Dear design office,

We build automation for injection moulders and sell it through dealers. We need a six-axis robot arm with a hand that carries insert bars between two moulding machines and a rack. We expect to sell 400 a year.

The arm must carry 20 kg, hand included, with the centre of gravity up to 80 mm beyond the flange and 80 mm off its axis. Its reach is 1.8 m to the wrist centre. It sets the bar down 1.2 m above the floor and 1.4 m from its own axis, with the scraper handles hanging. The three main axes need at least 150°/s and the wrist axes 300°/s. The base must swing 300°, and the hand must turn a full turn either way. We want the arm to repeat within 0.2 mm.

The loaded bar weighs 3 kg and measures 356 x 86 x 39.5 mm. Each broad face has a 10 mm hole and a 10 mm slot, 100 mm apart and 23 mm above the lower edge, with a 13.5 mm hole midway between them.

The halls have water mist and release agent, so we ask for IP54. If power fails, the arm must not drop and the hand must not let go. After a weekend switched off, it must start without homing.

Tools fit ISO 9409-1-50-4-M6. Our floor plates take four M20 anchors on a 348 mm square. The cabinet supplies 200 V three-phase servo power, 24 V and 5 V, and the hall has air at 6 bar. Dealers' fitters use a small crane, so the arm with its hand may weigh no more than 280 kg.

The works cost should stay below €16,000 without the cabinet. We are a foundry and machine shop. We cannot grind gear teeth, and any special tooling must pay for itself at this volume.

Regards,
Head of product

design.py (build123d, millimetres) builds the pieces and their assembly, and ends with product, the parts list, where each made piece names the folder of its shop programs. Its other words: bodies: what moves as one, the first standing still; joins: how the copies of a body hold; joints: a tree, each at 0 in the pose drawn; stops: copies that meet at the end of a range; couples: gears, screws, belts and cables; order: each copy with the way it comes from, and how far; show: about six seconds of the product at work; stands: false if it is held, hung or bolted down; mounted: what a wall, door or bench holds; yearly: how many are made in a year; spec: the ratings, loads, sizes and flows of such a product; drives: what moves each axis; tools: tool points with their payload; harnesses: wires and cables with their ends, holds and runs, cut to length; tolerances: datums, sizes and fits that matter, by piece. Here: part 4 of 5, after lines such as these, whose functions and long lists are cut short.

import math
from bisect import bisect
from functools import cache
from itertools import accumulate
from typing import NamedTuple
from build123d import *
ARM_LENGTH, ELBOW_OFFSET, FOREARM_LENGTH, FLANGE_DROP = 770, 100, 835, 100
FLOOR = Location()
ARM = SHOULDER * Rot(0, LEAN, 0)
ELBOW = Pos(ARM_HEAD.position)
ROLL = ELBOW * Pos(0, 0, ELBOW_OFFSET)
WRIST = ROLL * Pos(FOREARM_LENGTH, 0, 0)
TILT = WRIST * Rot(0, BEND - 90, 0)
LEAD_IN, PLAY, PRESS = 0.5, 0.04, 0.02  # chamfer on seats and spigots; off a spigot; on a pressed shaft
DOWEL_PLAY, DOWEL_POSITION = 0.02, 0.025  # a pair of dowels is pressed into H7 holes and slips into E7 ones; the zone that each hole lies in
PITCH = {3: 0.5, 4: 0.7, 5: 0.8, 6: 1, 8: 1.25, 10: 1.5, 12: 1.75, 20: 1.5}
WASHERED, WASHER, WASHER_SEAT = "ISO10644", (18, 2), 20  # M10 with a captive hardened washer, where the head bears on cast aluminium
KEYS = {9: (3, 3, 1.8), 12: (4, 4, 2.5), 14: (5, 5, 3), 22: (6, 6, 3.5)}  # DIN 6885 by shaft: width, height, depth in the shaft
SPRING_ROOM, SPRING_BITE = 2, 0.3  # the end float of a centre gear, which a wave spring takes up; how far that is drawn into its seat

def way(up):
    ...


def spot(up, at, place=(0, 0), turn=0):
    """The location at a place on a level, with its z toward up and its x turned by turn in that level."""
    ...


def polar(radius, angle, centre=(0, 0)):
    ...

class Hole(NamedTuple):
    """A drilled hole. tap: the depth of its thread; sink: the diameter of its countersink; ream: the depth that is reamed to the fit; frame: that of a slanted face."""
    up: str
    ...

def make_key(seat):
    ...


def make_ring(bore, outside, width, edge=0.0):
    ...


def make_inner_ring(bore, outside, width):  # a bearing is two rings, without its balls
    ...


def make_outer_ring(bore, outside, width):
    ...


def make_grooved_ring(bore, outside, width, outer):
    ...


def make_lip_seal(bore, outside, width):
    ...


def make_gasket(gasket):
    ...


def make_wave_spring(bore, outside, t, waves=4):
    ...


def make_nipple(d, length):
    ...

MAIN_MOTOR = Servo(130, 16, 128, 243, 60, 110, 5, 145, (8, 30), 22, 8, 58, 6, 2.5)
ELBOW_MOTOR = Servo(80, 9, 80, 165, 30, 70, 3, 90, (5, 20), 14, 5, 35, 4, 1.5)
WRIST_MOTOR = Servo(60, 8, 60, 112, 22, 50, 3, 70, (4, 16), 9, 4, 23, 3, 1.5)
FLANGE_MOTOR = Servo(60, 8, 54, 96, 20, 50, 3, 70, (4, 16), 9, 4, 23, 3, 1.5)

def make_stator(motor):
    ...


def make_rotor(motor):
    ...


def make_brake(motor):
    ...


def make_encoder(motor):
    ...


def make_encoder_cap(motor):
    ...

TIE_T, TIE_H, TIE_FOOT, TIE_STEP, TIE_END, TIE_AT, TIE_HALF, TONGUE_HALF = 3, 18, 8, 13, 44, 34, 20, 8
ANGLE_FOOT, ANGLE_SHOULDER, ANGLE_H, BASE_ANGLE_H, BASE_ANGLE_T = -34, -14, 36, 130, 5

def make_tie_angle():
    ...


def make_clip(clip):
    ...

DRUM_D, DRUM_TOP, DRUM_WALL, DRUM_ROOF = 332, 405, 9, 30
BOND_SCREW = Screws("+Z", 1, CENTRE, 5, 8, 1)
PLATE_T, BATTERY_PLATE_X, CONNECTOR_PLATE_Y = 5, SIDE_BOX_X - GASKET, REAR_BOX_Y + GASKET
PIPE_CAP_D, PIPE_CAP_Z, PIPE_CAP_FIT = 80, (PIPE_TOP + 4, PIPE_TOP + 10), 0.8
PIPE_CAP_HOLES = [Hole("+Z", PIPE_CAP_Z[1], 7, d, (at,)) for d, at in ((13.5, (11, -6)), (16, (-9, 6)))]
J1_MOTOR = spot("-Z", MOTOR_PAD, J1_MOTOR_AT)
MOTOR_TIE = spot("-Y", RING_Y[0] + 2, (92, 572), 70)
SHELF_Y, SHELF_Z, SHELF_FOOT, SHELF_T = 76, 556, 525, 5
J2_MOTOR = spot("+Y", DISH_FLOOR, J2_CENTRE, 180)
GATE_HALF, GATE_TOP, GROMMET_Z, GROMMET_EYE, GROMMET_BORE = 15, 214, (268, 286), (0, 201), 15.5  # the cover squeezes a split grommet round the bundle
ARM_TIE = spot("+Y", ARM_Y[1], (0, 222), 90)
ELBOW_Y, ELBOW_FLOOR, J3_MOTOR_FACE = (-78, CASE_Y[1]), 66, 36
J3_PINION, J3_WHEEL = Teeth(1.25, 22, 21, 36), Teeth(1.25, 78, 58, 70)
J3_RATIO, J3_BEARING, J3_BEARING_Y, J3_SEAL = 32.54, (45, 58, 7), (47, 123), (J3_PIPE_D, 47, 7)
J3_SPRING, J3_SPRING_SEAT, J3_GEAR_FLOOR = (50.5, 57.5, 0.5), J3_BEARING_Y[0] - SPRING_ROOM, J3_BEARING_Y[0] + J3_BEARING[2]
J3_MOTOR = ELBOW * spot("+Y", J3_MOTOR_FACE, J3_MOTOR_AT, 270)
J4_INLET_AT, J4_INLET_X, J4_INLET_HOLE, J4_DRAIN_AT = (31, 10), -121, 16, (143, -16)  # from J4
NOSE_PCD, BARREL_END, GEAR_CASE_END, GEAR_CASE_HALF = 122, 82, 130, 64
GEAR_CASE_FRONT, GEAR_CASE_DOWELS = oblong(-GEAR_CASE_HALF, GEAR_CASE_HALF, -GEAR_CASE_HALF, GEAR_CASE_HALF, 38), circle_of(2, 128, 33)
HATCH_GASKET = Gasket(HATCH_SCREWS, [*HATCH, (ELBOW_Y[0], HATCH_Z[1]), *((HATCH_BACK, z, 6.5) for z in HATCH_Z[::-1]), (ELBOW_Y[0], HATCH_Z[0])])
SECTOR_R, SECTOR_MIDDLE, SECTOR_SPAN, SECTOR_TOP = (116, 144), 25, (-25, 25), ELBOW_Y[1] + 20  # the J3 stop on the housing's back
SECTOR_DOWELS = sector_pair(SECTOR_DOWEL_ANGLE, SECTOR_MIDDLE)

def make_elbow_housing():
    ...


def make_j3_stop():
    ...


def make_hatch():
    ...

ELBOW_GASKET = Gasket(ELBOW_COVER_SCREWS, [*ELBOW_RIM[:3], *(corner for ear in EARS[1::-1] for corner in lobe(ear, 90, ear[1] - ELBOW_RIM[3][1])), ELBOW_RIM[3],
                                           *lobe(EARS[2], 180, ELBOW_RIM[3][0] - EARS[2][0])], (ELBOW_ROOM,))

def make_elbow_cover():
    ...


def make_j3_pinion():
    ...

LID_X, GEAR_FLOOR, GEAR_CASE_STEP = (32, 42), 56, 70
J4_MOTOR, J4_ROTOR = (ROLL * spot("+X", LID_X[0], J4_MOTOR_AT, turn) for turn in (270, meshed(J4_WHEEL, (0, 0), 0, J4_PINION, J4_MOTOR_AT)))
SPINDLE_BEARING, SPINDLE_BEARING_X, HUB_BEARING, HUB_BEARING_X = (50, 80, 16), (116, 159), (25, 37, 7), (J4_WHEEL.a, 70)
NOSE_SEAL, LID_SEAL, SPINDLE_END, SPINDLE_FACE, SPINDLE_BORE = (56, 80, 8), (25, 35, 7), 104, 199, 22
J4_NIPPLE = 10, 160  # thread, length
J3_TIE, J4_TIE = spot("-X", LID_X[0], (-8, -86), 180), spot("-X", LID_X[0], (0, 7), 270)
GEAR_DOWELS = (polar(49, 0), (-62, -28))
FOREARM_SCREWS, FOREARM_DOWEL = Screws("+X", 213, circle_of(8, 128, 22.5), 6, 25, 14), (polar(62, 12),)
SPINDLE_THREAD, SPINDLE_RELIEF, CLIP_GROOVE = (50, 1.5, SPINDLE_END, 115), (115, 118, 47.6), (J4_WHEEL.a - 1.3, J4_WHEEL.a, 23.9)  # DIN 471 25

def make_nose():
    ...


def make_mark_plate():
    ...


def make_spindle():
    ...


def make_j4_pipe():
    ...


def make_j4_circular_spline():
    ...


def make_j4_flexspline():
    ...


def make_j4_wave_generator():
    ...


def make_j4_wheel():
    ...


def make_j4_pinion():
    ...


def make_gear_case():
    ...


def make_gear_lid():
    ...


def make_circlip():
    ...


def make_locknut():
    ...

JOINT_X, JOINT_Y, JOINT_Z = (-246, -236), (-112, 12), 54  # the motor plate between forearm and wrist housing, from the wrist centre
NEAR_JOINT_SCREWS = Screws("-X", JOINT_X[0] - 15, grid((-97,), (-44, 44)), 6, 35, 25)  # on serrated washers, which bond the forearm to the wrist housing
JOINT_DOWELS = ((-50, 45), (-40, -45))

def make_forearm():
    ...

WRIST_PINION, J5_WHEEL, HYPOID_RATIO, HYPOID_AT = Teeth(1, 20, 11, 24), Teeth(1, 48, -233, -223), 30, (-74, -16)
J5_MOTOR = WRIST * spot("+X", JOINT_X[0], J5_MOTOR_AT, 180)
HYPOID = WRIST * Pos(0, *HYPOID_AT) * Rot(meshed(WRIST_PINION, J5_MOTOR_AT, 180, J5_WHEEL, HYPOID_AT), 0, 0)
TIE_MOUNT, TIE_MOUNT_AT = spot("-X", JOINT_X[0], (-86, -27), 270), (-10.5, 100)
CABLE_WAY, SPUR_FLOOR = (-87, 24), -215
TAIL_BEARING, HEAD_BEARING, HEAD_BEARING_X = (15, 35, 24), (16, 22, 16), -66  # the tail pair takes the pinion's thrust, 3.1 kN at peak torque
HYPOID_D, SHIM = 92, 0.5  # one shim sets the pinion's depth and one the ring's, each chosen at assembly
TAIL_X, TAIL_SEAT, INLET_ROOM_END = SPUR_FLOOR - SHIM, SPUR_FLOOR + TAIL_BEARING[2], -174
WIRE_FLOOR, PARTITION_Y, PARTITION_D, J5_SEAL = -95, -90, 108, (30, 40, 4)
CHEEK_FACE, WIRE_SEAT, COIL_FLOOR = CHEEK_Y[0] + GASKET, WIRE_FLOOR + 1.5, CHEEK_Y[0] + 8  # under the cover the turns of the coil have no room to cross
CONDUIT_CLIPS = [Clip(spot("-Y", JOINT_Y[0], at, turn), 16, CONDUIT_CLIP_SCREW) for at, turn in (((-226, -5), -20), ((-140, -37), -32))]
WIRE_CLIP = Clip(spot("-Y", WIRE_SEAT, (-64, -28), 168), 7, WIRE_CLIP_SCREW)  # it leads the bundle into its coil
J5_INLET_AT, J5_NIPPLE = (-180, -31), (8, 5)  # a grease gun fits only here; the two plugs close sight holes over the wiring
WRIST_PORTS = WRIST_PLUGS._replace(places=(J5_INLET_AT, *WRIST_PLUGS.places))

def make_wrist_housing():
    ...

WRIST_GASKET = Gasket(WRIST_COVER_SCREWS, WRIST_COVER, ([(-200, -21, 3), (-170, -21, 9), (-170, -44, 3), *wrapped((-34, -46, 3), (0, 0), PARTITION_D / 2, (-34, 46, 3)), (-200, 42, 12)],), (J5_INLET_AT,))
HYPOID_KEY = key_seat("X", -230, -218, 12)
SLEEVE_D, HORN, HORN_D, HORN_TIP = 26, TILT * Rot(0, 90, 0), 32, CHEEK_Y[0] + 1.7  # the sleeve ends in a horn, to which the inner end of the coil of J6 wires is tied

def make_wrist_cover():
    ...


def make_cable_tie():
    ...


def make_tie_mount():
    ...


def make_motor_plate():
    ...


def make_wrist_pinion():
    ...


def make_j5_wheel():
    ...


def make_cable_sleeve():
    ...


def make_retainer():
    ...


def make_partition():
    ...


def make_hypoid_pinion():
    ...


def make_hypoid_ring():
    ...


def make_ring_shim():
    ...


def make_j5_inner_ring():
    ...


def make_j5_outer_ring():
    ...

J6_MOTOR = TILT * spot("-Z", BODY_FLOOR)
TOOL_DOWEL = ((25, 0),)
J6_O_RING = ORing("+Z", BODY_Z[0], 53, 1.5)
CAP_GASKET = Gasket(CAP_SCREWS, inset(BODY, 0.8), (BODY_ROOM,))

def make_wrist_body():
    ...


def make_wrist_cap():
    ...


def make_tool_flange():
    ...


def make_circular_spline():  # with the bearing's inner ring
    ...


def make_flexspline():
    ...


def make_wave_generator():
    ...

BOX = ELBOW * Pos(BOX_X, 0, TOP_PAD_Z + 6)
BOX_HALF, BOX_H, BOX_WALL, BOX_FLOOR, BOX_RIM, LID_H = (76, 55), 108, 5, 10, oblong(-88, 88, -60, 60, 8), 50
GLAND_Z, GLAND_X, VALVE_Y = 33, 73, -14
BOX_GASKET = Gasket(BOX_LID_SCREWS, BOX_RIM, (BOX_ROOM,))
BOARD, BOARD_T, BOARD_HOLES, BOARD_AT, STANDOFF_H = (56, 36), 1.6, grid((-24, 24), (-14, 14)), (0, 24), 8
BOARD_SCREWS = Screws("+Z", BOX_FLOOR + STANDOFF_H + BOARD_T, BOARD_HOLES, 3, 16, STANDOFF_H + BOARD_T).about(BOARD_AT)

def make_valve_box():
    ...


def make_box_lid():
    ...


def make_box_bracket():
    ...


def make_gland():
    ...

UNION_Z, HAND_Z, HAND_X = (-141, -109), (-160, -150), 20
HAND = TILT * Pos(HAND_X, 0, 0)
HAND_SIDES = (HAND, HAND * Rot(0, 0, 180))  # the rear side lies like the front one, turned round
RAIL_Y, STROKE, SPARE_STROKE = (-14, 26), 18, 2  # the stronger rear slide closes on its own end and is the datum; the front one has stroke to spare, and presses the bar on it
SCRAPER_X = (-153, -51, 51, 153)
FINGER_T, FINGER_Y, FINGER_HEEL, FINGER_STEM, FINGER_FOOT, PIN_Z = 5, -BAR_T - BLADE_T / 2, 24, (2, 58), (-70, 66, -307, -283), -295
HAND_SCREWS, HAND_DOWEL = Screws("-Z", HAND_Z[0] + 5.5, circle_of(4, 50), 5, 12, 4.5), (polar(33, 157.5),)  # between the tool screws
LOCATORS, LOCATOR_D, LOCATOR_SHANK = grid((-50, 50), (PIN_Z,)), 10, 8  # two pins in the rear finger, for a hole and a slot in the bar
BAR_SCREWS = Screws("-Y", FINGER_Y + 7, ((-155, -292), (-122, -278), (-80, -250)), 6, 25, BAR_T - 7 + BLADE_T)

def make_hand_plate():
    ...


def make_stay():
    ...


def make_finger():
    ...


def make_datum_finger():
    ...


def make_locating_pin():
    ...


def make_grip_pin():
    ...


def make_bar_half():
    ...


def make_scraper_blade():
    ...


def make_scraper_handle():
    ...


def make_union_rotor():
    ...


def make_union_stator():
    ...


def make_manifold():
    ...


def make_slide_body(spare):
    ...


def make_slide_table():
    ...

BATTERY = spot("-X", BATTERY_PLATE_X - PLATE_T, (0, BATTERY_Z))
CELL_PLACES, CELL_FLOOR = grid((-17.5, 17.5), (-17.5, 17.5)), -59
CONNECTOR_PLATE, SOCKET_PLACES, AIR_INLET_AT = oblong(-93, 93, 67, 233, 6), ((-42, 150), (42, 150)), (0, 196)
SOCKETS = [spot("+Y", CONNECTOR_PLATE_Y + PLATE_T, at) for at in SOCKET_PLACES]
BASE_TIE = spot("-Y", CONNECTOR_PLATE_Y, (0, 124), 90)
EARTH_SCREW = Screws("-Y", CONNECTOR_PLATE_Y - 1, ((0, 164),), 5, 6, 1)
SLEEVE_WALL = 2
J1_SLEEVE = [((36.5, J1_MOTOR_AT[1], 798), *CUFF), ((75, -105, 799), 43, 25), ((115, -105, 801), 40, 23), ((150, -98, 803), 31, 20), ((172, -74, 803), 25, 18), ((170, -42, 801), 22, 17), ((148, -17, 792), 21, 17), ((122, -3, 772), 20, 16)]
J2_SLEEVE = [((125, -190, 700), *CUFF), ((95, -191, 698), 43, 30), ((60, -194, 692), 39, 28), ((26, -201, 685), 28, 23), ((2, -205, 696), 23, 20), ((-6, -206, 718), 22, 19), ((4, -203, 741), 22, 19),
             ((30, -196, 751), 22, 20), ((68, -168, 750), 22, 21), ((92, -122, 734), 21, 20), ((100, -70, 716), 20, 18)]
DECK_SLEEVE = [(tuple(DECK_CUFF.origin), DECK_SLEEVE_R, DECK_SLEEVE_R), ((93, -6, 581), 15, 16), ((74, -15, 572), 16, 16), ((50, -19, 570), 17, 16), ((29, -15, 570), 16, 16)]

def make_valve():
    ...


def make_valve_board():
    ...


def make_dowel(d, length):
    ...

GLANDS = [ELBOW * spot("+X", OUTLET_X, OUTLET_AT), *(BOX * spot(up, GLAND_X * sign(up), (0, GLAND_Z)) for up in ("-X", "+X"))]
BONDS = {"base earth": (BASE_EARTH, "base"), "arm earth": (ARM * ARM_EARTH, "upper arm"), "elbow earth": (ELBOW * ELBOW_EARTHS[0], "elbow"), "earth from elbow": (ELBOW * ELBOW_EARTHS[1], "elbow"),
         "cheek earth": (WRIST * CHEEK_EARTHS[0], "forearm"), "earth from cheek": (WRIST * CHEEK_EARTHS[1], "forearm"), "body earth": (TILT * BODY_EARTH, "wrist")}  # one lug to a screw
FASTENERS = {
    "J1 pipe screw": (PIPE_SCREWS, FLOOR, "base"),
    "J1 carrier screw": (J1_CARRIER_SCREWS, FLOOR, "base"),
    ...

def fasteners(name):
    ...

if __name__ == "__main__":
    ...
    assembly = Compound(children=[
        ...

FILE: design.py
        *[place * make_grooved_ring(*J3_BEARING, outer=False) for place in (ELBOW * spot("+Y", y) for y in J3_BEARING_Y)],  # J3 gear bearing inner ring
        *[place * make_grooved_ring(*J3_BEARING, outer=True) for place in (ELBOW * spot("+Y", y) for y in J3_BEARING_Y)],  # J3 gear bearing outer ring
        ELBOW * spot("-Y", J3_BEARING_Y[0]) * make_wave_spring(*J3_SPRING),  # J3 wave spring-1
        ELBOW * spot("-Y", J3_MOTOR_FACE + J3_SEAL[2]) * make_lip_seal(*J3_SEAL),  # J3 seal-1
        J3_MOTOR * make_stator(ELBOW_MOTOR),  # Elbow motor stator-1
        J3_MOTOR * make_rotor(ELBOW_MOTOR),  # Elbow motor rotor-1
        J3_MOTOR * make_brake(ELBOW_MOTOR),  # Elbow motor brake-1
        J3_MOTOR * make_encoder(ELBOW_MOTOR),  # Elbow motor encoder-1
        J3_MOTOR * make_encoder_cap(ELBOW_MOTOR),  # Elbow motor encoder cap-1
        J3_MOTOR * make_key(ELBOW_MOTOR.key),  # Elbow motor key-1
        *ELBOW_MOTOR.o_ring.fitted(J3_MOTOR),  # Elbow motor O-ring
        J3_MOTOR * make_j3_pinion(),  # J3 pinion-1
        J3_MOTOR * Pos(0, 0, J3_PINION.b) * make_ring(*ELBOW_MOTOR.washer),  # J3 pinion washer-1
        # elbow housing and J4
        ELBOW * make_elbow_housing(),  # Elbow housing-1
        ELBOW * make_elbow_cover(),  # Elbow cover-1
        ELBOW * make_gasket(ELBOW_GASKET),  # Elbow gasket-1
        ELBOW * make_hatch(),  # Hatch-1
        ELBOW * make_gasket(HATCH_GASKET),  # Hatch gasket-1
        ELBOW * Rot(0, -SECTOR_MIDDLE, 0) * make_j3_stop(),  # J3 stop-1
        *[ELBOW * spot("+Y", ELBOW_Y[1] - 10, at) * make_dowel(8, 24) for at in SECTOR_DOWELS],  # Stop dowel
        ROLL * make_gear_case(),  # Gear case-1
        *[ROLL * spot("+X", GEAR_CASE_END - 9, at) * make_dowel(6, 16) for at in GEAR_CASE_DOWELS],  # Case dowel
        ROLL * make_gear_lid(),  # Gear lid-1
        *[ROLL * spot("+X", LID_X[1] - 6, at) * make_dowel(4, 12) for at in GEAR_DOWELS],  # Gear dowel
        *[place * make_stator(WRIST_MOTOR) for place in (J4_MOTOR, J5_MOTOR)],  # Wrist motor stator
        *[place * make_rotor(WRIST_MOTOR) for place in (J4_ROTOR, J5_MOTOR)],  # Wrist motor rotor
        *[place * make_brake(WRIST_MOTOR) for place in (J4_MOTOR, J5_MOTOR)],  # Wrist motor brake
        *[place * make_encoder(WRIST_MOTOR) for place in (J4_MOTOR, J5_MOTOR)],  # Wrist motor encoder
        *[place * make_encoder_cap(WRIST_MOTOR) for place in (J4_MOTOR, J5_MOTOR)],  # Wrist motor encoder cap
        *[place * make_key(WRIST_MOTOR.key) for place in (J4_ROTOR, J5_MOTOR)],  # Wrist motor key
        *WRIST_MOTOR.o_ring.fitted(J4_MOTOR, J5_MOTOR),  # Wrist motor O-ring
        J4_ROTOR * make_j4_pinion(),  # J4 pinion-1
        J5_MOTOR * make_wrist_pinion(),  # Wrist pinion-1
        *[place * Pos(0, 0, WRIST_PINION.b) * make_ring(*WRIST_MOTOR.washer) for place in (J4_ROTOR, J5_MOTOR, J6_MOTOR)],  # Small shaft washer
        ROLL * make_j4_wheel(),  # J4 wheel-1
        ROLL * make_j4_wave_generator(),  # J4 wave generator-1
        ROLL * make_j4_flexspline(),  # J4 flexspline-1
        ROLL * make_j4_circular_spline(),  # J4 circular spline-1
        ROLL * make_j4_pipe(),  # J4 pipe-1
        *[place * make_inner_ring(*HUB_BEARING) for place in (ROLL * spot("+X", x) for x in HUB_BEARING_X)],  # Hub bearing inner ring
        *[place * make_outer_ring(*HUB_BEARING) for place in (ROLL * spot("+X", x) for x in HUB_BEARING_X)],  # Hub bearing outer ring
        ROLL * spot("-X", LID_X[1]) * make_lip_seal(*LID_SEAL),  # Lid seal-1
        ROLL * J4_TIE * make_tie_angle(),  # Tie angle-1
        ROLL * spot("-X", J4_INLET_X, J4_INLET_AT) * make_nipple(*J4_NIPPLE),  # J4 grease nipple-1
        ROLL * spot("+X", J4_INLET_X + 4, J4_INLET_AT) * make_ring(J4_NIPPLE[0] - 0.4, J4_INLET_HOLE + 0.6, 10),  # Nipple grommet-1
        ROLL * make_nose(),  # Nose-1
        ROLL * make_mark_plate(),  # Mark plate-1
        *[place * make_inner_ring(*SPINDLE_BEARING) for place in (ROLL * spot("+X", x) for x in SPINDLE_BEARING_X)],  # Spindle bearing inner ring
        *[place * make_outer_ring(*SPINDLE_BEARING) for place in (ROLL * spot("+X", x) for x in SPINDLE_BEARING_X)],  # Spindle bearing outer ring
        ROLL * spot("+X", 175.5) * make_lip_seal(*NOSE_SEAL),  # Nose seal-1
        ROLL * make_spindle(),  # Spindle-1
        ROLL * make_locknut(),  # Locknut-1
        ROLL * spot("-X", CLIP_GROOVE[1]) * make_circlip(),  # Circlip-1
        # forearm and J5
        ROLL * make_forearm(),  # Forearm-1
        ROLL * spot("+X", SPINDLE_FACE - 6, FOREARM_DOWEL[0]) * make_dowel(6, 12),  # Forearm dowel-1
        WRIST * make_motor_plate(),  # Motor plate-1
        WRIST * TIE_MOUNT * make_tie_mount(),  # Tie mount-1
        *[WRIST * spot("+X", NEAR_JOINT_SCREWS.at, at) * make_ring(6.4, 10, 1) for at in NEAR_JOINT_SCREWS.places],  # Joint washer
        *[WRIST * spot("+X", JOINT_X[0] - 7, at) * make_dowel(6, 24) for at in JOINT_DOWELS],  # Joint dowel
        WRIST * make_wrist_housing(),  # Wrist housing-1
        WRIST * make_wrist_cover(),  # Wrist cover-1
        WRIST * make_gasket(WRIST_GASKET),  # Wrist gasket-1
        WRIST * spot("-Y", WRIST_PORTS.at, J5_INLET_AT) * make_nipple(*J5_NIPPLE),  # J5 grease nipple-1
        *[WRIST * clip.where * make_clip(clip) for clip in CONDUIT_CLIPS],  # Conduit clip
        WRIST * WIRE_CLIP.where * make_clip(WIRE_CLIP),  # Wire clip-1
        WRIST * make_cable_tie(),  # Cable tie-1
        HYPOID * make_j5_wheel(),  # J5 wheel-1
        HYPOID * make_hypoid_pinion(),  # Hypoid pinion-1
        HYPOID * make_key(HYPOID_KEY),  # Hypoid key-1
        HYPOID * spot("-X", J5_WHEEL.a) * make_ring(4.3, 17, 3),  # Hypoid washer-1
        HYPOID * spot("+X", TAIL_X) * make_inner_ring(*TAIL_BEARING),  # Tail bearing inner ring-1
        HYPOID * spot("+X", TAIL_X) * make_outer_ring(*TAIL_BEARING),  # Tail bearing outer ring-1
        HYPOID * spot("-X", TAIL_SEAT) * make_ring(30, TAIL_BEARING[1] - 0.1, SHIM),  # Pinion shim-1
        HYPOID * spot("+X", HEAD_BEARING_X) * make_ring(HEAD_BEARING[0], HEAD_BEARING[1] + PRESS, HEAD_BEARING[2], 0.5),  # Head bearing-1
        WRIST * Pos(0, *HYPOID_AT) * make_retainer(),  # Retainer-1
        WRIST * make_partition(),  # Partition-1
        WRIST * spot("-Y", PARTITION_Y) * make_lip_seal(*J5_SEAL),  # J5 seal-1
        WRIST * make_j5_outer_ring(),  # J5 bearing outer ring-1
        TILT * make_j5_inner_ring(),  # J5 bearing inner ring-1
        TILT * make_hypoid_ring(),  # Hypoid ring gear-1
        TILT * make_ring_shim(),  # Ring shim-1
        HORN * make_cable_sleeve(),  # Cable sleeve-1
        # tilting body and J6
        TILT * make_wrist_body(),  # Wrist body-1
        TILT * make_wrist_cap(),  # Wrist cap-1
        TILT * make_gasket(CAP_GASKET),  # Cap gasket-1
        J6_MOTOR * make_stator(FLANGE_MOTOR),  # Flange motor stator-1
        J6_MOTOR * make_rotor(FLANGE_MOTOR),  # Flange motor rotor-1
        J6_MOTOR * make_brake(FLANGE_MOTOR),  # Flange motor brake-1
        J6_MOTOR * make_encoder(FLANGE_MOTOR),  # Flange motor encoder-1
        J6_MOTOR * make_encoder_cap(FLANGE_MOTOR),  # Flange motor encoder cap-1
        J6_MOTOR * make_key(FLANGE_MOTOR.key),  # Flange motor key-1
        *FLANGE_MOTOR.o_ring.fitted(J6_MOTOR),  # Flange motor O-ring
        TILT * make_circular_spline(),  # Circular spline-1
        TILT * make_flexspline(),  # Flexspline-1
        J6_MOTOR * make_wave_generator(),  # Wave generator-1
        *J6_O_RING.fitted(TILT),  # J6 O-ring
        TILT * make_tool_flange(),  # Tool flange-1
        # valve box
        ELBOW * make_box_bracket(),  # Box bracket-1
        BOX * make_valve_box(),  # Valve box-1
        BOX * make_box_lid(),  # Box lid-1
        BOX * make_gasket(BOX_GASKET),  # Box gasket-1
        *[place * make_gland() for place in GLANDS],  # Gland
        BOX * make_valve(),  # Valve-1
        BOX * Pos(*BOARD_AT, BOX_FLOOR + STANDOFF_H) * make_valve_board(),  # Valve board-1
        *[BOX * Pos(*at, BOX_FLOOR) * make_ring(3.2, 6, STANDOFF_H) for at in BOARD_SCREWS.places],  # Board spacer
        # hand and insert bar
        TILT * Pos(*TOOL_DOWEL[0], -FLANGE_DROP - 6) * make_dowel(6, 12),  # Tool dowel-1
        TILT * make_union_rotor(),  # Union rotor-1
        TILT * make_union_stator(),  # Union stator-1
        TILT * make_stay(),  # Stay-1

        TILT * make_hand_plate(),  # Hand plate-1
        TILT * Pos(*HAND_DOWEL[0], HAND_Z[1] - 7) * make_dowel(6, 12),  # Hand dowel-1
        TILT * make_manifold(),  # Manifold-1
        HAND_SIDES[0] * make_slide_body(SPARE_STROKE),  # Slide body-1
        HAND_SIDES[1] * make_slide_body(0),  # Datum slide body-1
        HAND_SIDES[0] * make_slide_table(),  # Slide table-1
        HAND_SIDES[1] * make_slide_table(),  # Datum slide table-1
        HAND_SIDES[0] * make_finger(),  # Finger-1
        HAND_SIDES[1] * make_datum_finger(),  # Datum finger-1
        HAND_SIDES[0] * Pos(0, FINGER_Y, PIN_Z) * make_grip_pin(),  # Grip pin-1
        *[HAND_SIDES[1] * Pos(x, FINGER_Y, z) * make_locating_pin() for x, z in LOCATORS],  # Locating pin
        *[side * make_bar_half() for side in HAND_SIDES],  # Bar half
        *[HAND * Pos(x, 0, 0) * make_scraper_blade() for x in SCRAPER_X],  # Scraper blade
        *[HAND * Pos(x, 0, 0) * make_scraper_handle() for x in SCRAPER_X],  # Scraper handle
        # screws and plugs
        *fasteners("J1 pipe screw"),  # J1 pipe screw
        *fasteners("J1 carrier screw"),  # J1 carrier screw
        *fasteners("J1 stop screw"),  # J1 stop screw
        *fasteners("Battery plate screw"),  # Battery plate screw
        *fasteners("Battery case screw"),  # Battery case screw
        *fasteners("Battery cap screw"),  # Battery cap screw
        *fasteners("Connector plate screw"),  # Connector plate screw
        *fasteners("Socket screw"),  # Socket screw
        *fasteners("Earth screw"),  # Earth screw
        *fasteners("Bonding screw"),  # Bonding screw
        *fasteners("Base angle screw"),  # Base angle screw
        *fasteners("Angle screw"),  # Angle screw
        *fasteners("J1 wheel screw"),  # J1 wheel screw
        *fasteners("J1 pinion screw"),  # J1 pinion screw
        *fasteners("J1 case screw"),  # J1 case screw
        *fasteners("Main motor screw"),  # Main motor screw
        *fasteners("Dog screw"),  # Dog screw
        *fasteners("J1 grease plug"),  # J1 grease plug
        *fasteners("J1 outlet plug"),  # J1 outlet plug
        *fasteners("Shelf screw"),  # Shelf screw
        *fasteners("Bracket screw"),  # Bracket screw
        *fasteners("J2 case screw"),  # J2 case screw
        *fasteners("J2 input screw"),  # J2 input screw
        *fasteners("Carrier screw"),  # Carrier screw
        *fasteners("Arm stop screw"),  # Arm stop screw
        *fasteners("J2 mark screw"),  # J2 mark screw
        *fasteners("J2 grease plug"),  # J2 grease plug
        *fasteners("J2 outlet plug"),  # J2 outlet plug
        *fasteners("J3 pipe screw"),  # J3 pipe screw
        *fasteners("Arm cover screw"),  # Arm cover screw
        *fasteners("J3 wheel screw"),  # J3 wheel screw
        *fasteners("J3 pinion screw"),  # J3 pinion screw
        *fasteners("J3 case screw"),  # J3 case screw
        *fasteners("J3 motor screw"),  # J3 motor screw
        *fasteners("J3 grease plug"),  # J3 grease plug
        *fasteners("J3 outlet plug"),  # J3 outlet plug
        *fasteners("J3 stop screw"),  # J3 stop screw
        *fasteners("Elbow cover screw"),  # Elbow cover screw
        *fasteners("Hatch screw"),  # Hatch screw
        *fasteners("Small motor screw"),  # Small motor screw
        *fasteners("Small shaft screw"),  # Small shaft screw
        *fasteners("Gear lid screw"),  # Gear lid screw
        *fasteners("J4 grease plug"),  # J4 grease plug
        *fasteners("Gear case screw"),  # Gear case screw
        *fasteners("J4 spline screw"),  # J4 spline screw
        *fasteners("J4 cup screw"),  # J4 cup screw
        *fasteners("J4 wheel screw"),  # J4 wheel screw
        *fasteners("Nose screw"),  # Nose screw
        *fasteners("Mark screw"),  # Mark screw
        *fasteners("Forearm screw"),  # Forearm screw
        *fasteners("Near joint screw"),  # Near joint screw
        *fasteners("Far joint screw"),  # Far joint screw
        *fasteners("Motor plate screw"),  # Motor plate screw
        *fasteners("Tie mount screw"),  # Tie mount screw
        *fasteners("Retainer screw"),  # Retainer screw
        *fasteners("Hypoid screw"),  # Hypoid screw
        *fasteners("J5 bearing screw"),  # J5 bearing screw
        *fasteners("Ring gear screw"),  # Ring gear screw
        *fasteners("Partition screw"),  # Partition screw
        *fasteners("J5 outlet plug"),  # J5 outlet plug
        *fasteners("Wrist cover screw"),  # Wrist cover screw
        *fasteners("Conduit clip screw"),  # Conduit clip screw
        *fasteners("Wire clip screw"),  # Wire clip screw
        *fasteners("Wrist plug"),  # Wrist plug
        *fasteners("Cap screw"),  # Cap screw
        *fasteners("J6 unit screw"),  # J6 unit screw
        *fasteners("J6 grease plug"),  # J6 grease plug
        *fasteners("Flange screw"),  # Flange screw
        *fasteners("Box bracket screw"),  # Box bracket screw
        *fasteners("Box screw"),  # Box screw
        *fasteners("Box lid screw"),  # Box lid screw
        *fasteners("Valve screw"),  # Valve screw
        *fasteners("Board screw"),  # Board screw
        *fasteners("Tool screw"),  # Tool screw
        *fasteners("Stay screw"),  # Stay screw
        *fasteners("Hand screw"),  # Hand screw
        *fasteners("Manifold screw"),  # Manifold screw
        *fasteners("Slide screw"),  # Slide screw
        *fasteners("Finger screw"),  # Finger screw
        *fasteners("Bar screw"),  # Bar screw
        *fasteners("Pin screw"),  # Pin screw
    ])

# ---------------------------------------------------------------- the product
# Turret, upper arm, elbow housing, forearm, wrist housing and tilting body leave the foundry solution-treated and aged (T6)
IRON, CAST_ALU, ALU, SHEET_ALU, ACETAL = "cast iron", "aluminium A356", "aluminium 6061-T6", "aluminium 5052-H32", "acetal (POM)"
SHAFT_STEEL, C45, MILD, SHEET_STEEL = "alloy steel 42CrMo4", "steel C45", "mild steel S235", "steel DC01"
GEAR_STEEL = SHAFT_STEEL
YELLOW, GREY, BLACK_PAINT, RED = "#f2e43c paint", "#9aa1b0 paint", "black paint", "#e0384a plastic"
STEEL, BLACKENED, ZINC_PLATED, NBR = "steel", "blackened steel", "zinc steel", "rubber NBR"
MAIN_SERVO = "AC servo motor 130 frame 200 V 2.5 kW 12 N m, to 4000 rpm, with 24 V spring brake and absolute encoder"
ELBOW_SERVO = "AC servo motor 80 frame 200 V 1 kW 4 N m, to 4000 rpm, with 24 V spring brake and absolute encoder"
WRIST_SERVO = "AC servo motor 60 frame 200 V 400 W 1.27 N m, to 5000 rpm, with 24 V spring brake and absolute encoder"
FLANGE_SERVO = "AC servo motor 60 frame 200 V 200 W 0.64 N m, to 5000 rpm, with 24 V spring brake and absolute encoder"
J1_REDUCER = "hollow two-stage cycloidal reducer, size 100C, 36.75:1, 980 N m, with main bearings, seal and centre gear"
J2_REDUCER = "two-stage cycloidal reducer, size 125N, 121:1, 1225 N m, with main bearings, seal and input gear"
J3_REDUCER = "hollow two-stage cycloidal reducer, size 50C, 32.54:1, 490 N m, with main bearings, seal and centre gear"
J4_REDUCER = "hollow strain wave reducer set, size 32, 50:1, 76 N m, 216 N m peak, with gear hub"
HYPOID_SET = "high-ratio hypoid reducer set 30:1, 80 N m, 160 N m peak, lapped pinion and ring gear 92 across with a ground 26 H7 bore"
TAIL_PAIR = "matched pair of tapered roller bearings 30202, face to face, 15 x 35 x 24"
J5_BEARING = "sealed crossed roller bearing 35 x 95 x 15 with through holes in both rings, circles 45 and 83"
J6_REDUCER = "hat-type strain wave reducer unit, size 17, 50:1, 21 N m, with seal and crossed roller bearing for 124 N m of tilt"
UNION = "two-port rotary air union for ISO 9409-1-50 flanges"
AIR_SLIDE = "pneumatic slide table cylinder, bore 25, stroke 20"
DATUM_SLIDE = "pneumatic slide table cylinder, bore 32, stroke set to 18 by steel end stops"
BATTERY_CASE = "panel battery case for four D cells in series, with spring contacts, solder tags, 0.5 A fuse, and sealed flange and cap"
SCRAPER = "scraper with overmoulded handle"


def many(name, count, first=1):
    return [f"{name}-{k}" for k in range(first, first + count)]


def both(bearing, number=1):
    return [f"{bearing} {ring} ring-{number}" for ring in ("inner", "outer")]


def fastener_copies(name, use=1):
    count = len(FASTENERS[name][0].places)
    return many(name, count, 1 + count * (use - 1))


def fasteners_on(body):
    return [copy for name, uses in FASTENERS.items() for k, on in enumerate(uses[2::2]) if on == body for copy in fastener_copies(name, k + 1)]


def point(frame, *at):
    return [round(v, 4) for v in (frame * Pos(*at)).position] if at else [round(v, 4) for v in frame.position]


def toward(frame, up):
    return [round(v, 6) for v in ((frame * Pos(way(up) if isinstance(up, str) else Vector(up))).position - frame.position).normalized()]


def made(folder, material, finish, **more):
    return {"folder": folder, "material": material, "finish": finish, **more}


def bought(name, finish, grams=None, **more):
    return {"bought": name, "finish": finish, **({"grams": grams} if grams else {}), **more}


def threads(hole):
    return [{"male": False, "d": hole.d, "pitch": PITCH[hole.d], "from": point(spot(hole.up, hole.top, at)), "to": point(spot(hole.up, hole.top, at), 0, 0, -hole.tap)} for at in hole.places]


def dowelled(*features):
    """What the drawing asks of the reamed holes among these features; H7 on a slip hole as drawn is E7 on its dowel."""
    return {"features": [{"at": point(spot(hole.up, hole.top, at), 0, 0, -hole.ream / 2), "d": hole.d, "size": "H7", "position": DOWEL_POSITION, "ra": 0.8}
                         for hole in features if isinstance(hole, Hole) and hole.ream for at in hole.places]}


def male(d, pitch, a, b):
    return {"male": True, "d": d, "pitch": pitch, "from": [0, 0, a], "to": [0, 0, b]}


def screw(pattern):
    kind, size, length = pattern.kind, pattern.size, pattern.length
    if kind == WASHERED:
        return bought(f"socket head screw with captive washer ISO 10644 M{size} x {length}", BLACKENED, material=SHAFT_STEEL, threads=[male(size, PITCH[size], 0, WASHER[1] - length)])
    return bought(f"{kind} M{size}x{length}", BLACKENED, **({"prop": True} if pattern is BAR_SCREWS else {}))


def key(seat):
    return bought("parallel key DIN 6885 A {} x {} x {:g}".format(*KEYS[2 * seat.top][:2], max(math.dist(a[:2], b[:2]) for a, b in zip(seat.corners, seat.corners[1:]))), STEEL, material=C45)


def o_ring(ring):
    return bought(f"ORING {ring.bore:g}x{ring.cord:g}", "black rubber", material=NBR)


def lip_seal(sizes):
    return bought("rotary shaft lip seal {} x {} x {}".format(*sizes), "black rubber", material=NBR)


def wave_spring(sizes, newtons):
    return bought("bearing preload wave spring washer {:g} x {:g} x {:g}, 4 high free, {} N at {}".format(*sizes, newtons, SPRING_ROOM), BLACKENED, material="spring steel", flexible=True)


def nipple(name, sizes, thread):
    d, length = sizes
    return bought(f"{name} DIN 3405 M{d} x {length}", ZINC_PLATED, material=MILD, threads=[male(d, PITCH[d], thread - length, -length)])


def hinge(name, on, moves, frame, up, low=None, high=None):
    return {"name": name, "type": "hinge", "on": on, "moves": moves, "at": point(frame), "axis": toward(frame, up), **({"range": [low, high]} if low else {})}


def geared(follows, drive, follower, driver, follower_teeth, driver_teeth, share=1):
    """share: how much of the driving joint's turn is seen from the link that carries the follower."""
    return {"follows": follows, "drive": drive, "ratio": -share * driver_teeth.count / follower_teeth.count, "between": [follower, driver]}


def reduced(follows, drive, follower, driver, ratio):
    return {"follows": follows, "drive": drive, "ratio": ratio, "between": [follower, driver], "unit": True}


def drive(joint, motor, number, rated, peak, speed):
    return {"joint": joint, "by": [f"{motor} stator-{number}", f"{motor} rotor-{number}"], "rated": rated, "peak": peak, "speed": speed, "brake": True}


def put(copies, up=None, travel=40, frame=FLOOR):
    return {"put": [copies] if isinstance(copies, str) else copies, **({"from": toward(frame, up), "travel": travel} if up else {})}


def screwed(name, use=1):
    pattern, frame = FASTENERS[name][0], FASTENERS[name][2 * use - 1]
    return put(fastener_copies(name, use), pattern.up, pattern.length + 20, frame)


def bond_number(name):
    return list(BONDS).index(name) + 1


def earthed(*names):
    """The serrated washer and the screw of each of these lugs."""
    return [step for name in names for step in (put(f"Earth washer-{bond_number(name) + 1}", "+Z", 130, BONDS[name][0]), screwed("Bonding screw", bond_number(name)))]


def group(name, steps, up, travel, frame=FLOOR):
    return [{"group": name, "steps": steps}, put("@" + name, up, travel, frame)]


def motor_group(name, motor, number, frame, on_shaft, end_screw, travel):
    """A motor with its O-ring, key, gear and end screw, brought in shaft first."""
    steps = [put([f"{motor} {part}-{number}" for part in ("stator", "rotor", "brake", "encoder", "encoder cap")]), put(f"{motor} O-ring-{number}", "+Z", 70, frame),
             put(f"{motor} key-{number}", "+X", 20, frame), *(put(copy, "+Z", 70, frame) for copy in on_shaft), end_screw]
    return group(name, steps, "-Z", travel, frame)


SLIDES = ["Slide body-1", "Slide table-1"], ["Datum slide body-1", "Datum slide table-1"]
FINGERS = {"front finger": ["Slide table-1", "Finger-1", "Grip pin-1", *fasteners_on("front finger")],
           "rear finger": ["Datum slide table-1", "Datum finger-1", *many("Locating pin", 2), *fasteners_on("rear finger")]}

# The flat joints and spigots of the J4, J5 and J6 gear rooms, both ends of the forearm and the hatch's near edge take flange sealant; it and the grease are not drawn
# The arm's harness is built on the connector plate and fed in ahead of it. Its lugs are then screwed down, the base's through the side window, and the battery plate shuts the base last
ORDER = [
    put("Base-1"), screwed("J1 outlet plug"),
    put("J1 pipe O-ring-1", "+Z"), put("J1 pipe-1", "+Z"), screwed("J1 pipe screw"), put("J1 carrier O-ring-1", "+Z", 150),
    put(["J1 carrier-1", "J1 case-1"], "+Z", 150), screwed("J1 carrier screw"),
    *group("J1 stop", [put("J1 stop-1"), put("Buffer-1", "+X"), put("Buffer-2", "-X")], "-Y", 60), screwed("J1 stop screw"),
    *group("J1 centre gear", [put("J1 sun gear-1"), put("J1 wheel-1", "+Z"), screwed("J1 wheel screw"), put(both("J1 gear bearing"), "-Z"), put(both("J1 gear bearing", 2), "+Z")], "+Z", 120),
    put("J1 case O-ring-1", "+Z", 90), put("J1 wave spring-1", "+Z"),
    *group("turret", [put("Turret-1"), put("Dog-1", "-Z"), screwed("Dog screw"), screwed("J1 grease plug"), screwed("J2 outlet plug"), put("Eyebolt-1", "+Z")], "+Z", 120),
    screwed("J1 case screw"), put("J1 seal-1", "+Z"),
    put("Tie bracket-1", "-Y"), screwed("Bracket screw"), put("Cable shelf-1", "+Y"), screwed("Shelf screw"),
    *motor_group("J1 motor", "Main motor", 1, J1_MOTOR, ["J1 pinion-1", "J1 pinion washer-1"], screwed("J1 pinion screw"), 100), screwed("Main motor screw"),
    put("Case O-ring-1", "+Y"), put(["J2 case-1", "J2 carrier-1"], "+Y"), screwed("J2 case screw"), put("Carrier O-ring-1", "+Y"),
    *group("upper arm", [put("Upper arm-1"), put("J3 pipe O-ring-1", "-Y", 60), put("J3 pipe-1", "-Y", 60), screwed("J3 pipe screw"), screwed("J2 grease plug"), screwed("J3 outlet plug"),
                         put(many("Arm stop", 2), "-Y"), screwed("Arm stop screw"), screwed("Arm stop screw", 2), *(put(f"Stop pad-{k}", up, 20, ARM) for k, up in enumerate(("+X", "-X") * 2, 1)),
                         put("J2 mark plate-1", "-Y"), screwed("J2 mark screw"), put("Arm gasket-1", "+Y"),
                         put("Tie bracket-2", "+Y"), screwed("Bracket screw", 2)], "+Y", 90), screwed("Carrier screw"),
    *motor_group("J2 motor", "Main motor", 2, J2_MOTOR, ["J2 input gear-1"], screwed("J2 input screw"), 130), screwed("Main motor screw", 2),
    put("Carrier O-ring-2", "-Y", 130),
    *group("elbow", [put("Elbow housing-1"), screwed("J3 grease plug"), screwed("J4 grease plug"), put("Gland-1", "+X"), put("Nipple grommet-1", "-X"),
                     put(many("Stop dowel", 2), "+Y"), put("J3 stop-1", "+Y"), screwed("J3 stop screw"), put("J3 wave spring-1", "+Y", 60),
                     *group("J3 centre gear", [put("J3 sun gear-1"), put("J3 wheel-1", "-Y"), screwed("J3 wheel screw"), put(both("J3 gear bearing"), "-Y"), put(both("J3 gear bearing", 2), "+Y")], "+Y", 60),
                     put("Case O-ring-2", "+Y", 70), put(["J3 case-1", "J3 carrier-1"], "+Y", 70), screwed("J3 case screw")], "-Y", 130),
    screwed("Carrier screw", 2), put("J3 seal-1", "-Y", 130),
    *motor_group("J3 motor", "Elbow motor", 1, J3_MOTOR, ["J3 pinion-1", "J3 pinion washer-1"], screwed("J3 pinion screw"), 170), screwed("J3 motor screw"),
    {"group": "J4 gear case", "steps": [
        put("Gear case-1"), put(many("Gear dowel", 2), "-X"), put(many("Case dowel", 2), "+X"),
        *group("gear lid", [put("Gear lid-1"), put("Lid seal-1", "+X")], "-X", 30), screwed("Gear lid screw"),
        put("Tie bracket-3", "-X"), screwed("Bracket screw", 3), put("Tie angle-1", "-X"), screwed("Angle screw")]},
    {"put": ["@J4 gear case"], "path": [[-13, 0, 0], [0, -170, 0]]}, screwed("Gear case screw"),
    *group("J4 cartridge", [
        put("Nose-1"), put(both("Spindle bearing", 2), "+X", 50), put("Nose seal-1", "+X"),
        *group("spindle", [put("Spindle-1"), put("Forearm dowel-1", "+X")], "+X", 110), put(both("Spindle bearing"), "-X", 60), put("Locknut-1", "-X", 50),
        put("J4 flexspline-1", "-X"), put("J4 pipe-1", "-X", 60), screwed("J4 cup screw"), put("J4 circular spline-1", "-X", 60), screwed("J4 spline screw"),
        *group("J4 wave generator", [put("J4 wave generator-1"), put(both("Hub bearing"), "-X"), put(both("Hub bearing", 2), "+X"), put("J4 wheel-1", "-X"), screwed("J4 wheel screw")], "-X", 60),
        put("Circlip-1", "-X", 20), put("Mark plate-1", "-Y"), screwed("Mark screw")], "+X", 140), screwed("Nose screw"),
    motor_group("J4 motor", "Wrist motor", 1, J4_ROTOR, ["J4 pinion-1", "Small shaft washer-1"], screwed("Small shaft screw"), 0)[0],
    {"put": ["@J4 motor"], "path": [[-34, 0, 0], [0, -100, 0]]}, screwed("Small motor screw"),
    put("Hatch gasket-1", "-X"), put("Hatch-1", "-X"), screwed("Hatch screw"), put("J4 grease nipple-1", "-X", 180),
    put("Forearm-1", "+X"), *({"put": many("Forearm screw", 4, first), "path": [[30, 0, 0], [0, 0, z]]} for first, z in ((1, 120), (5, -120))),
    *group("wrist", [
        put("Wrist housing-1"), put(["J5 bearing outer ring-1", "J5 bearing inner ring-1"], "+Y", 80), screwed("J5 bearing screw"),
        put("Head bearing-1", "-X", 200), put("Pinion shim-1", "-X", 60),
        *group("hypoid pinion", [put("Hypoid pinion-1"), put(both("Tail bearing"), "-X", 50), put("Hypoid key-1", "+Y", 20, HYPOID)], "-X", 230),
        put("Retainer-1", "-X"), screwed("Retainer screw"), put("J5 wheel-1", "-X"), put("Hypoid washer-1", "-X"), screwed("Hypoid screw"),
        *group("ring gear", [put("Hypoid ring gear-1"), put("Ring shim-1", "+Y")], "-Y", 70), put("Wrist body-1", "+Y", 80), screwed("Ring gear screw"),
        *group("partition", [put("Partition-1"), put("J5 seal-1", "+Y")], "-Y", 40), screwed("Partition screw"), put("Cable sleeve-1", "-Y", 70), screwed("J5 outlet plug"), screwed("J5 outlet plug", 2),
        put("Wire clip-1", "-Y"), screwed("Wire clip screw"), put(many("Joint dowel", 2), "-X"), put("Motor plate-1", "-X"), screwed("Motor plate screw"),
        *motor_group("J5 motor", "Wrist motor", 2, J5_MOTOR, ["Wrist pinion-1", "Small shaft washer-2"], screwed("Small shaft screw", 2), 50), screwed("Small motor screw", 2),
        put("Tie mount-1", "-Y"), screwed("Tie mount screw"),
        *motor_group("J6 motor", "Flange motor", 1, J6_MOTOR, ["Wave generator-1", "Small shaft washer-3"], screwed("Small shaft screw", 3), 120), screwed("Small motor screw", 3),
        put("J6 O-ring-1", "-Z", 40, TILT), put(["Circular spline-1", "Flexspline-1"], "-Z", 40, TILT), screwed("J6 unit screw"), put("Tool flange-1", "-Z", 30, TILT), screwed("Flange screw"),
        *earthed("cheek earth", "earth from cheek", "body earth"), screwed("J6 grease plug"), screwed("J6 grease plug", 2)], "+X", 160),
    put(many("Joint washer", 2), "-X", 20), screwed("Near joint screw"), screwed("Far joint screw"),
    *group("valve box", [put("Valve box-1"), put("Gland-2", "-X"), put("Gland-3", "+X"), put("Valve-1", "+Z", 110), screwed("Valve screw"),
                         put(many("Board spacer", 4), "+Z", 110), put("Valve board-1", "+Z", 110), screwed("Board screw"), put("Box bracket-1", "-Z"), screwed("Box screw")], "+Z", 40),
    screwed("Box bracket screw"),
    put("Connector gasket-1", "+Y"),
    *group("connector plate", [put("Connector plate-1"), put(many("Socket", 2), "+Y"), screwed("Socket screw"), screwed("Socket screw", 2), put("Air inlet-1", "+Y"),
                               put("Base tie angle-1", "-Y"), screwed("Base angle screw"), put("Earth washer-1", "-Y"), screwed("Earth screw")], "+Y", 150), screwed("Connector plate screw"),
    *earthed("base earth", "arm earth", "elbow earth", "earth from elbow"), put("Battery gasket-1", "-X"),
    *group("battery plate", [put("Battery plate-1"), put("Battery case-1", "-X", 80), screwed("Battery case screw")], "-X", 80), screwed("Battery plate screw"),
    *({"put": [split], "in_place": "opened"} for split in ("Pipe cap-1", "Arm grommet-1")),
    *({"put": [sleeve], "in_place": "tied"} for sleeve in ("J1 motor sleeve-1", "J2 motor sleeve-1", *many("Sleeve tie", 2), "Deck sleeve-1", "Deck sleeve tie-1")),
    put(many("Cell", 4), "-X", 80), put("Battery cap-1", "-X"), screwed("Battery cap screw"),
    put("Arm cover-1", "+Y", 60), screwed("Arm cover screw"), put("Elbow gasket-1", "-Y", 110), put("Elbow cover-1", "-Y", 110), screwed("Elbow cover screw"),
    put("Wrist gasket-1", "-Y"), put("Wrist cover-1", "-Y"), screwed("Wrist cover screw"), screwed("Wrist plug"), put("J5 grease nipple-1", "-Y"),
    put("Cap gasket-1", "+Z", 60, TILT), put("Wrist cap-1", "+Z", 60, TILT), screwed("Cap screw"),
    put(many("Conduit clip", 2), "-Y"), screwed("Conduit clip screw"), screwed("Conduit clip screw", 2), {"put": ["Cable tie-1"], "in_place": "tied"},
    put("Tool dowel-1", "-Z", 30, TILT), put(["Union rotor-1", "Union stator-1"], "-Z", 30, TILT), screwed("Tool screw"), put("Stay-1", "+X", 30, TILT), screwed("Stay screw"),
    *group("hand", [put("Hand plate-1"), put("Hand dowel-1", "+Z", 30, TILT), put("Manifold-1", "+Z", 30, TILT), screwed("Manifold screw")], "-Z", 40, TILT), screwed("Hand screw"),
    *(step for k, slide in enumerate(SLIDES, 1) for step in (put(slide, "-Z", 30, TILT), screwed("Slide screw", k))),
    *group("front finger", [put("Finger-1"), put("Grip pin-1", "+Y"), screwed("Pin screw")], "-Z", 30, TILT), screwed("Finger screw"),
    *group("rear finger", [put("Datum finger-1"), put(many("Locating pin", 2), "-Y")], "-Z", 30, TILT), screwed("Finger screw", 2),
    {"group": "insert bar", "steps": [put("Bar half-2"), *(put([f"Scraper blade-{k}", f"Scraper handle-{k}"], "-Y") for k in range(1, 5)), put("Bar half-1", "-Y"), screwed("Bar screw"), screwed("Bar screw", 2)]},
    {**put("@insert bar", "-Z", 100, TILT), "aside": {copy: [0, side * STROKE, 0] for side, copies in zip((-1, 1), FINGERS.values()) for copy in copies}},
    put("Box gasket-1", "+Z"), put("Box lid-1", "+Z", 60), screwed("Box lid screw"),
]

# ---------------------------------------------------------------- wiring
# Rails, from the controller's cabinet through the two sockets in the base; it fuses them, and its stop buttons cut the amplifiers and the brake supply:
#   200 V three-phase from one servo amplifier an axis (10 A for J1 and J2, 4.5 A for J3, 2.5 A for J4 and J5, 1.5 A for J6), on that axis's power cores, with PE;
#   24 V brake release, 0.9 A, 0.5 A or 0.3 A an axis, from the brake outputs, through the same plug;
#   5 V, 0.2 A an encoder, and its serial line to the amplifier's feedback input, on two screened pairs, whose screens pass every plug and are earthed in the cabinet;
#   6 V, under 1 mA, from four cells in the base, fused at 0.5 A, to each encoder's plug, to keep the counts with the power off;
#   24 V, 0.1 A, and the outputs RO1 and RO2, on four cores to the valve board, which drives the valve's two coils; air at 6 bar on the 6 mm hose.
# PE also goes by its own wires to the connector plate, base, upper arm and elbow housing, and on from there to the wrist housing and the tilting body: 0.05 ohm to the last.
# J1, J3 and J4 twist a bundle along their hollow axes, so it is loose fine-stranded cores and thin pairs in a sleeve, all for 600 V, tied without twist at mid-travel.
# J5 is too short for that: its bundle lies in the cheek as a flat coil, which winds and unwinds like a clock spring and is only bent.
CORE, PAIR, PAIR_D = "{} mm2 flex PTFE 600 V {}", "2x0.14 twisted pair screened PTFE robot cable 600 V", 2.6
POWER = {"J1": (2.5, 10, 0.9), "J2": (2.5, 10, 0.9), "J3": (0.75, 4.5, 0.5), "J4": (0.34, 2.5, 0.3), "J5": (0.34, 2.5, 0.3), "J6": (0.25, 1.5, 0.3)}  # mm2, motor and brake amps
POWER_CORES = (("U", "red"), ("V", "white"), ("W", "black"), ("PE", "green-yellow"), ("BK+", "orange"), ("BK-", "blue"))
USES, ENCODER_PAIRS = ("power", "encoder"), ((("5V", "red", 0.2), ("0V", "black", 0.2), ("SCREEN", "drain", 0)), (("SD+", "blue", 0), ("SD-", "white", 0), ("SCREEN", "drain", 0)))
BATTERY_CORES, HAND_CORES = (("BAT+", "pink"), ("BAT-", "grey")), (("+24V", "brown"), ("0V", "blue"), ("RO1", "black"), ("RO2", "white"))


def end(copy, by, frame, at, out, **more):
    return {**({"on": copy} if copy else {}), "by": by, "at": point(frame, *at), "along" if by in ("splice", "strip") else "out": toward(frame, out), **more}


def hold(frame, at, along, **by):
    return {**by, "at": point(frame, *at), "along": toward(frame, along)}


def led(frame, *places):
    return [point(frame, *at) for at in places]


def motor_plugs(axis, name, number, motor, frame, kinds):
    return {f"{axis} {use}": end(f"{name} stator-{number}", kind, frame, *socket, row=toward(frame, "+Y"), fitted_in_place=True, **({"keyed": f"marker sleeve {axis}"} if kinds is MAIN_PLUGS else {}))
            for use, kind, socket in zip(USES, kinds, motor.sockets)}


def inline_plugs(name, mates, frame, plugs, out, body):
    return {f"{name} {use}": end(None, kind, frame, at, out, row=toward(frame, "+Z"), body=body, mates=f"{mates} {use}", fitted_in_place=True, after=FED_IN) for use, (kind, at) in zip(USES, plugs.items())}


def once_fed_in(things):
    return {name: {"after": FED_IN, **thing} for name, thing in things.items()}


def middles(sleeve):
    return [list(row[0]) for row in sleeve]


def hoses(a, b, d=4, count=2):
    return [{"kind": "black PU air hose", "d": d, "from": a, "to": b}] * count


def hose_pair(copy, at, out, row, pitch, frame=TILT):
    return end(copy, "fitting", frame, at, out, row=toward(frame, row), pitch=pitch)


def air_line(name, a, b, length, places):
    return {"name": name, "ends": {"a": a, "b": b}, "runs": [["a", length, *led(TILT, *places), "b"]], "cables": hoses("a", "b")}


def axis_wires(axis, power, battery, first_pin=0, battery_pin=6):
    """An axis's motor, brake and battery cores, from the pins after those named."""
    mm2, motor, brake = POWER[axis]
    return [*([f"{axis} {net}", f"{power}.{first_pin + pin}", f"{axis} power.{pin}", CORE.format(mm2, colour), amps]
              for pin, ((net, colour), amps) in enumerate(zip(POWER_CORES, (motor, motor, motor, 0, brake, brake)), 1)),
            *([net, f"{battery}.{battery_pin + pin}", f"{axis} encoder.{6 + pin}", CORE.format(0.14, colour), 0] for pin, (net, colour) in enumerate(BATTERY_CORES, 1))]


def axis_pairs(axis, start, first_pin=0):
    return [{"kind": PAIR, "d": PAIR_D, "from": start, "to": f"{axis} encoder", "cores": [[f"{axis} {net}", str(first_pin + pin), str(pin), colour, amps] for pin, (net, colour, amps) in enumerate(pair, 3 * k + 1)]}
            for k, pair in enumerate(ENCODER_PAIRS)]


def carried_on(earth, *axes):
    """Wires and cables of a harness that begins at inline plugs."""
    return {"wires": [earth, *(wire for axis in axes for wire in axis_wires(axis, f"{axis} in power", f"{axis} in encoder"))],
            "cables": [pair for axis in axes for pair in axis_pairs(axis, f"{axis} in encoder")]}


def sleeved(*via, colour="black"):
    return {"via": list(via), "cover": f"{colour} sleeve"}


def bonded(*names):
    return {name: end(screw := f"Bonding screw-{bond_number(name)}", "ring M5", BONDS[name][0], (0, 0, BOND_SCREW.at), "+X", row=toward(BONDS[name][0], "+Z"), after=screw) for name in names}


def earth_wire(a, b, mm2):
    return ["PE", a, f"{b}.1", CORE.format(mm2, "green-yellow")]


# No two plugs under one cover have the same housing, so none can be crossed
MAIN_PLUGS, J3_PLUGS, SMALL_PLUGS = ("M17 6", "M12 8"), ("Mini-Fit 2x3", "DF11 2x4"), ("Micro-Fit 2x3", "JST PHD 2x4")
ELBOW_PLUGS = {"J5": {"Mini-Fit 1x6": (-58, -48, 60), "Nano-Fit 2x4": (-70, -48, 60)}, "J6": {"Micro-Fit 1x6": (-91, -48, 60), "Nano-Fit 1x8": (-81, -48, 60)}}
CHEEK_PLUGS = {"Micro-Fit 2x3": (-130, -87, 29), "Nano-Fit 2x4": (-130, -87, 16)}
FED_IN = "@connector plate"
COIL_Y, COIL_START, COIL_STEP, COIL_RADII = COIL_FLOOR - 4, 270, 45, (46, 47, 47, 47, 46, 42, 35, 26)
COIL = [(x, COIL_Y, z) for x, z in (polar(r, COIL_START + COIL_STEP * k) for k, r in enumerate(COIL_RADII))]
ARM_HARNESS = {
    "name": "Arm", "after": "Earth washer-1",
    "ends": {
        **{use: end("Connector plate-1", "heavy-duty 40", SOCKETS[k], (0, 0, -16), "-Z", drawn=f"Socket-{k + 1}", amps=16, mm2=2.5, keyed="coding pins") for k, use in enumerate(("signal", "power"))},
        "air": end("Air inlet-1", "fitting", FLOOR, (AIR_INLET_AT[0], CONNECTOR_PLATE_Y + PLATE_T - 14, AIR_INLET_AT[1]), "-Y"),
        "earth": end("Earth screw-1", "ring M5", FLOOR, (0, EARTH_SCREW.at, EARTH_SCREW.places[0][1]), (1, 0, -2), row=[0, -1, 0], after="Earth screw-1"),
        "battery": end("Battery case-1", "solder", BATTERY, (0, 0, CELL_FLOOR - 3), "-Z"),
        **bonded("base earth", "arm earth", "elbow earth"),
        **once_fed_in({
            **motor_plugs("J1", "Main motor", 1, MAIN_MOTOR, J1_MOTOR, MAIN_PLUGS), **motor_plugs("J2", "Main motor", 2, MAIN_MOTOR, J2_MOTOR, MAIN_PLUGS),
            **motor_plugs("J3", "Elbow motor", 1, ELBOW_MOTOR, J3_MOTOR, J3_PLUGS), **motor_plugs("J4", "Wrist motor", 1, WRIST_MOTOR, J4_MOTOR, SMALL_PLUGS),
            **{name: plug for axis, plugs in ELBOW_PLUGS.items() for name, plug in inline_plugs(axis, f"Forearm.{axis} in", ELBOW, plugs, "-Y", "elbow").items()},
            "hand": {"board": "Valve board-1", "ref": "J1", "fitted_in_place": True},
            "valve": end("Valve-1", "fitting", BOX, (-12, VALVE_Y, 43), "-X")}),
    },
    "holds": {
        "base": hold(BASE_TIE, (10, 0, BASE_ANGLE_H - 20), "+Z", tie="Base tie angle-1"),
        "gate": hold(ARM, (*GROMMET_EYE, sum(GROMMET_Z) / 2), "+Z", by="Arm grommet-1", after="Arm grommet-1"),
        **once_fed_in({
            "wall": hold(FLOOR, (*polar(DRUM_D / 2 - DRUM_WALL - 4, 128), 210), (4, 3, 0), by="tape", on="Base-1"),
            "turret": hold(MOTOR_TIE, (TIE_AT, 0, TIE_H + SLEEVE_WALL + 7), "+X", tie="Tie bracket-1"),
            "shelf": hold(FLOOR, (-52, 132, SHELF_Z + 8), "+Y", tie="Cable shelf-1"), "knee": hold(FLOOR, (16, 199, SHELF_Z + 8), "+X", tie="Cable shelf-1"),
            "arm": hold(ARM * ARM_TIE, (TIE_AT, 0, TIE_H + 8), "+X", tie="Tie bracket-2"),
            "elbow": hold(ROLL * J3_TIE, (TIE_AT, 0, TIE_H + 8), "+X", tie="Tie bracket-3"),
            "outlet": hold(GLANDS[0], (0, 0, 12), "+Z", by="Gland-1"), "box": hold(GLANDS[1], (0, 0, 12), "-Z", by="Gland-2"),
            "J1 fork": hold(FLOOR, J1_SLEEVE[6][0], (5, -4, 3)), "J2 fork": hold(FLOOR, J2_SLEEVE[4][0], (1, 0, -1)), "wrist fork": hold(ELBOW, (-72, -108, 60), (-1, 4, 0))}),
    },
    "runs": [
        ["power", 113, "base"], ["air", 130, "base"], ["signal", 113, "base"], ["power", 90, [30, 145, 140], [14, 160, 138], "earth"],
        sleeved("battery", 175, [-88, 16, 234], [-98, 58, 224], [-112, 92, 214], "wall", 170, [-58, 135, 190], [-15, 120, 145], "base"), ["wall", 150, [-112, 95, 205], [-132, 62, 188], [-155, 57, 160], "base earth"],
        sleeved("base", 600, [8, 10, 190], *([*PIPE_CAP_HOLES[0].places[0], z] for z in (300, 400, PIPE_CAP_Z[0])), *middles(DECK_SLEEVE[:0:-1]), "turret", colour="white"),
        sleeved("turret", 215, [108, 4, 700], J1_SLEEVE[7][0], "J1 fork"), *(["J1 fork", length, *middles(J1_SLEEVE[5:2:-1]), f"J1 {use}"] for use, length in zip(USES, (180, 185))),
        sleeved("turret", 368, [110, -14, 675], *middles(J2_SLEEVE[:4:-1]), "J2 fork"), ["J2 fork", 84, "J2 power"], ["J2 fork", 90, "J2 encoder"],
        sleeved("base", 645, [-8, 14, 190], *([*PIPE_CAP_HOLES[1].places[0], z] for z in (300, 400, PIPE_CAP_Z[0])), [-22, 28, 592], [-42, 78, 590], "shelf", 115, [-35, 181, SHELF_Z + 11], "knee", colour="grey"),
        sleeved("knee", 540, [130, 200, 600], [225, 200, 730], "arm", 21, "gate", colour="grey"), ["gate", 125, "arm earth"],
        sleeved("gate", 724, *led(ARM, (0, 190, 400), (0, 196, 690), (0, 200, 740), (0, 165, 768), (0, 100, ARM_LENGTH), (0, 30, ARM_LENGTH)), "elbow"),
        ["elbow", 200, *led(ELBOW, (14, -75, 0), (34, -62, -34), (48, -10, -48), (48, 20, -46)), "elbow earth"],
        *(sleeved("elbow", length, *led(ELBOW, (10, -100, -10), (-20, -115, -55), (x, -85, -58), (x, -35, -47)), f"J3 {use}") for use, x, length in (("power", -54, 265), ("encoder", -70, 290))),
        *(sleeved("elbow", length, *led(ELBOW, (8, -100, 28), (-25, -122, 58), (-62, y - 28, 74), (-40, y, 78)), f"J4 {use}") for use, y, length in (("power", -71, 245), ("encoder", -55, 260))),
        {"via": ["elbow", 175, *led(ELBOW, (4, -105, 30), (-30, -130, 52)), "wrist fork"], "cover": "ties"},
        *(["wrist fork", length, f"{axis} {use}"] for axis, lengths in (("J5", (55, 55)), ("J6", (60, 56))) for use, length in zip(USES, lengths)),
        sleeved("elbow", 250, *led(ELBOW, (24, -92, -12), (62, -85, -50), (105, -48, -59)), "outlet"),
        {"via": ["outlet", 610, *led(ELBOW, (213, -50, -68), (248, -85, -68), (243, -128, -10), (210, -142, 49), (159, -142, 100), (108, -138, 162), (70, -100, 208), (69, -50, 224), (90, -8, 239)), "box"], "cover": "grey conduit 12"},
        ["box", 78, "valve"], ["box", 120, *led(BOX, (-52, 6, 42), (-40, 20, 64), (-25, 27, 55)), "hand"],
    ],
    "wires": [
        *(earth_wire(f"power.{pin}", to, 2.5) for pin, to in enumerate(("elbow earth", "arm earth", "base earth", "earth"), 37)),
        *(wire for k, axis in enumerate(POWER) for wire in axis_wires(axis, "power", "battery", 6 * k, 0)),
        *([net, f"signal.{36 + pin}", f"hand.{pin}", CORE.format(0.25, colour), 0.1] for pin, (net, colour) in enumerate(HAND_CORES, 1)),
    ],
    "cables": [*(pair for k, axis in enumerate(POWER) for pair in axis_pairs(axis, "signal", 6 * k)), *hoses("air", "valve", 6, 1)],
}

FOREARM_HARNESS = {
    "name": "Forearm", "after": "Tool flange-1",
    "ends": {**{name: plug for axis, plugs in ELBOW_PLUGS.items() for name, plug in inline_plugs(f"{axis} in", f"Arm.{axis}", ELBOW, plugs, "+Y", "elbow").items()},
             **motor_plugs("J5", "Wrist motor", 2, WRIST_MOTOR, J5_MOTOR, SMALL_PLUGS), **inline_plugs("J6", "Wrist.J6 in", WRIST, CHEEK_PLUGS, "-X", "forearm"),
             **bonded("earth from elbow", "cheek earth")},
    "holds": {"elbow fork": hold(ELBOW, (-58, 2, 82), (3, 1, 1)), "spindle": hold(ROLL, (LID_X[0] - 28, 0, 2), "+X", tie="Tie angle-1", after=FED_IN),
              "motor": hold(WRIST * TIE_MOUNT, (-TIE_T - 5, *TIE_MOUNT_AT), "-Z", tie="Tie mount-1"), "cheek fork": hold(WRIST, (-188, *CABLE_WAY), "+X")},
    "runs": [*([f"{axis} in {use}", length, "elbow fork"] for axis, lengths in (("J5", (50, 53)), ("J6", (65, 60))) for use, length in zip(USES, lengths)),
             ["earth from elbow", 105, *led(ELBOW, (-36, 26, 74), (-30, 8, 98)), "spindle"],
             sleeved("elbow fork", 70, "spindle", 558, *led(ROLL, (200, 0, 0), (330, -5, -8), (400, -30, -20), (450, -62, -22)), "motor"), ["motor", 75, "J5 power"], ["motor", 75, "J5 encoder"],
             ["motor", 180, *led(WRIST, (-315, -86, -10), (-288, -92, 10), (-260, *CABLE_WAY), (-210, *CABLE_WAY)), "cheek fork", 52, "J6 power"], ["cheek fork", 51, "J6 encoder"],
             ["cheek fork", 75, *led(WRIST, (-162, -98, 16), (-151, -99, -5)), "cheek earth"]],
    **carried_on(earth_wire("earth from elbow.1", "cheek earth", 1.5), *ELBOW_PLUGS),
}
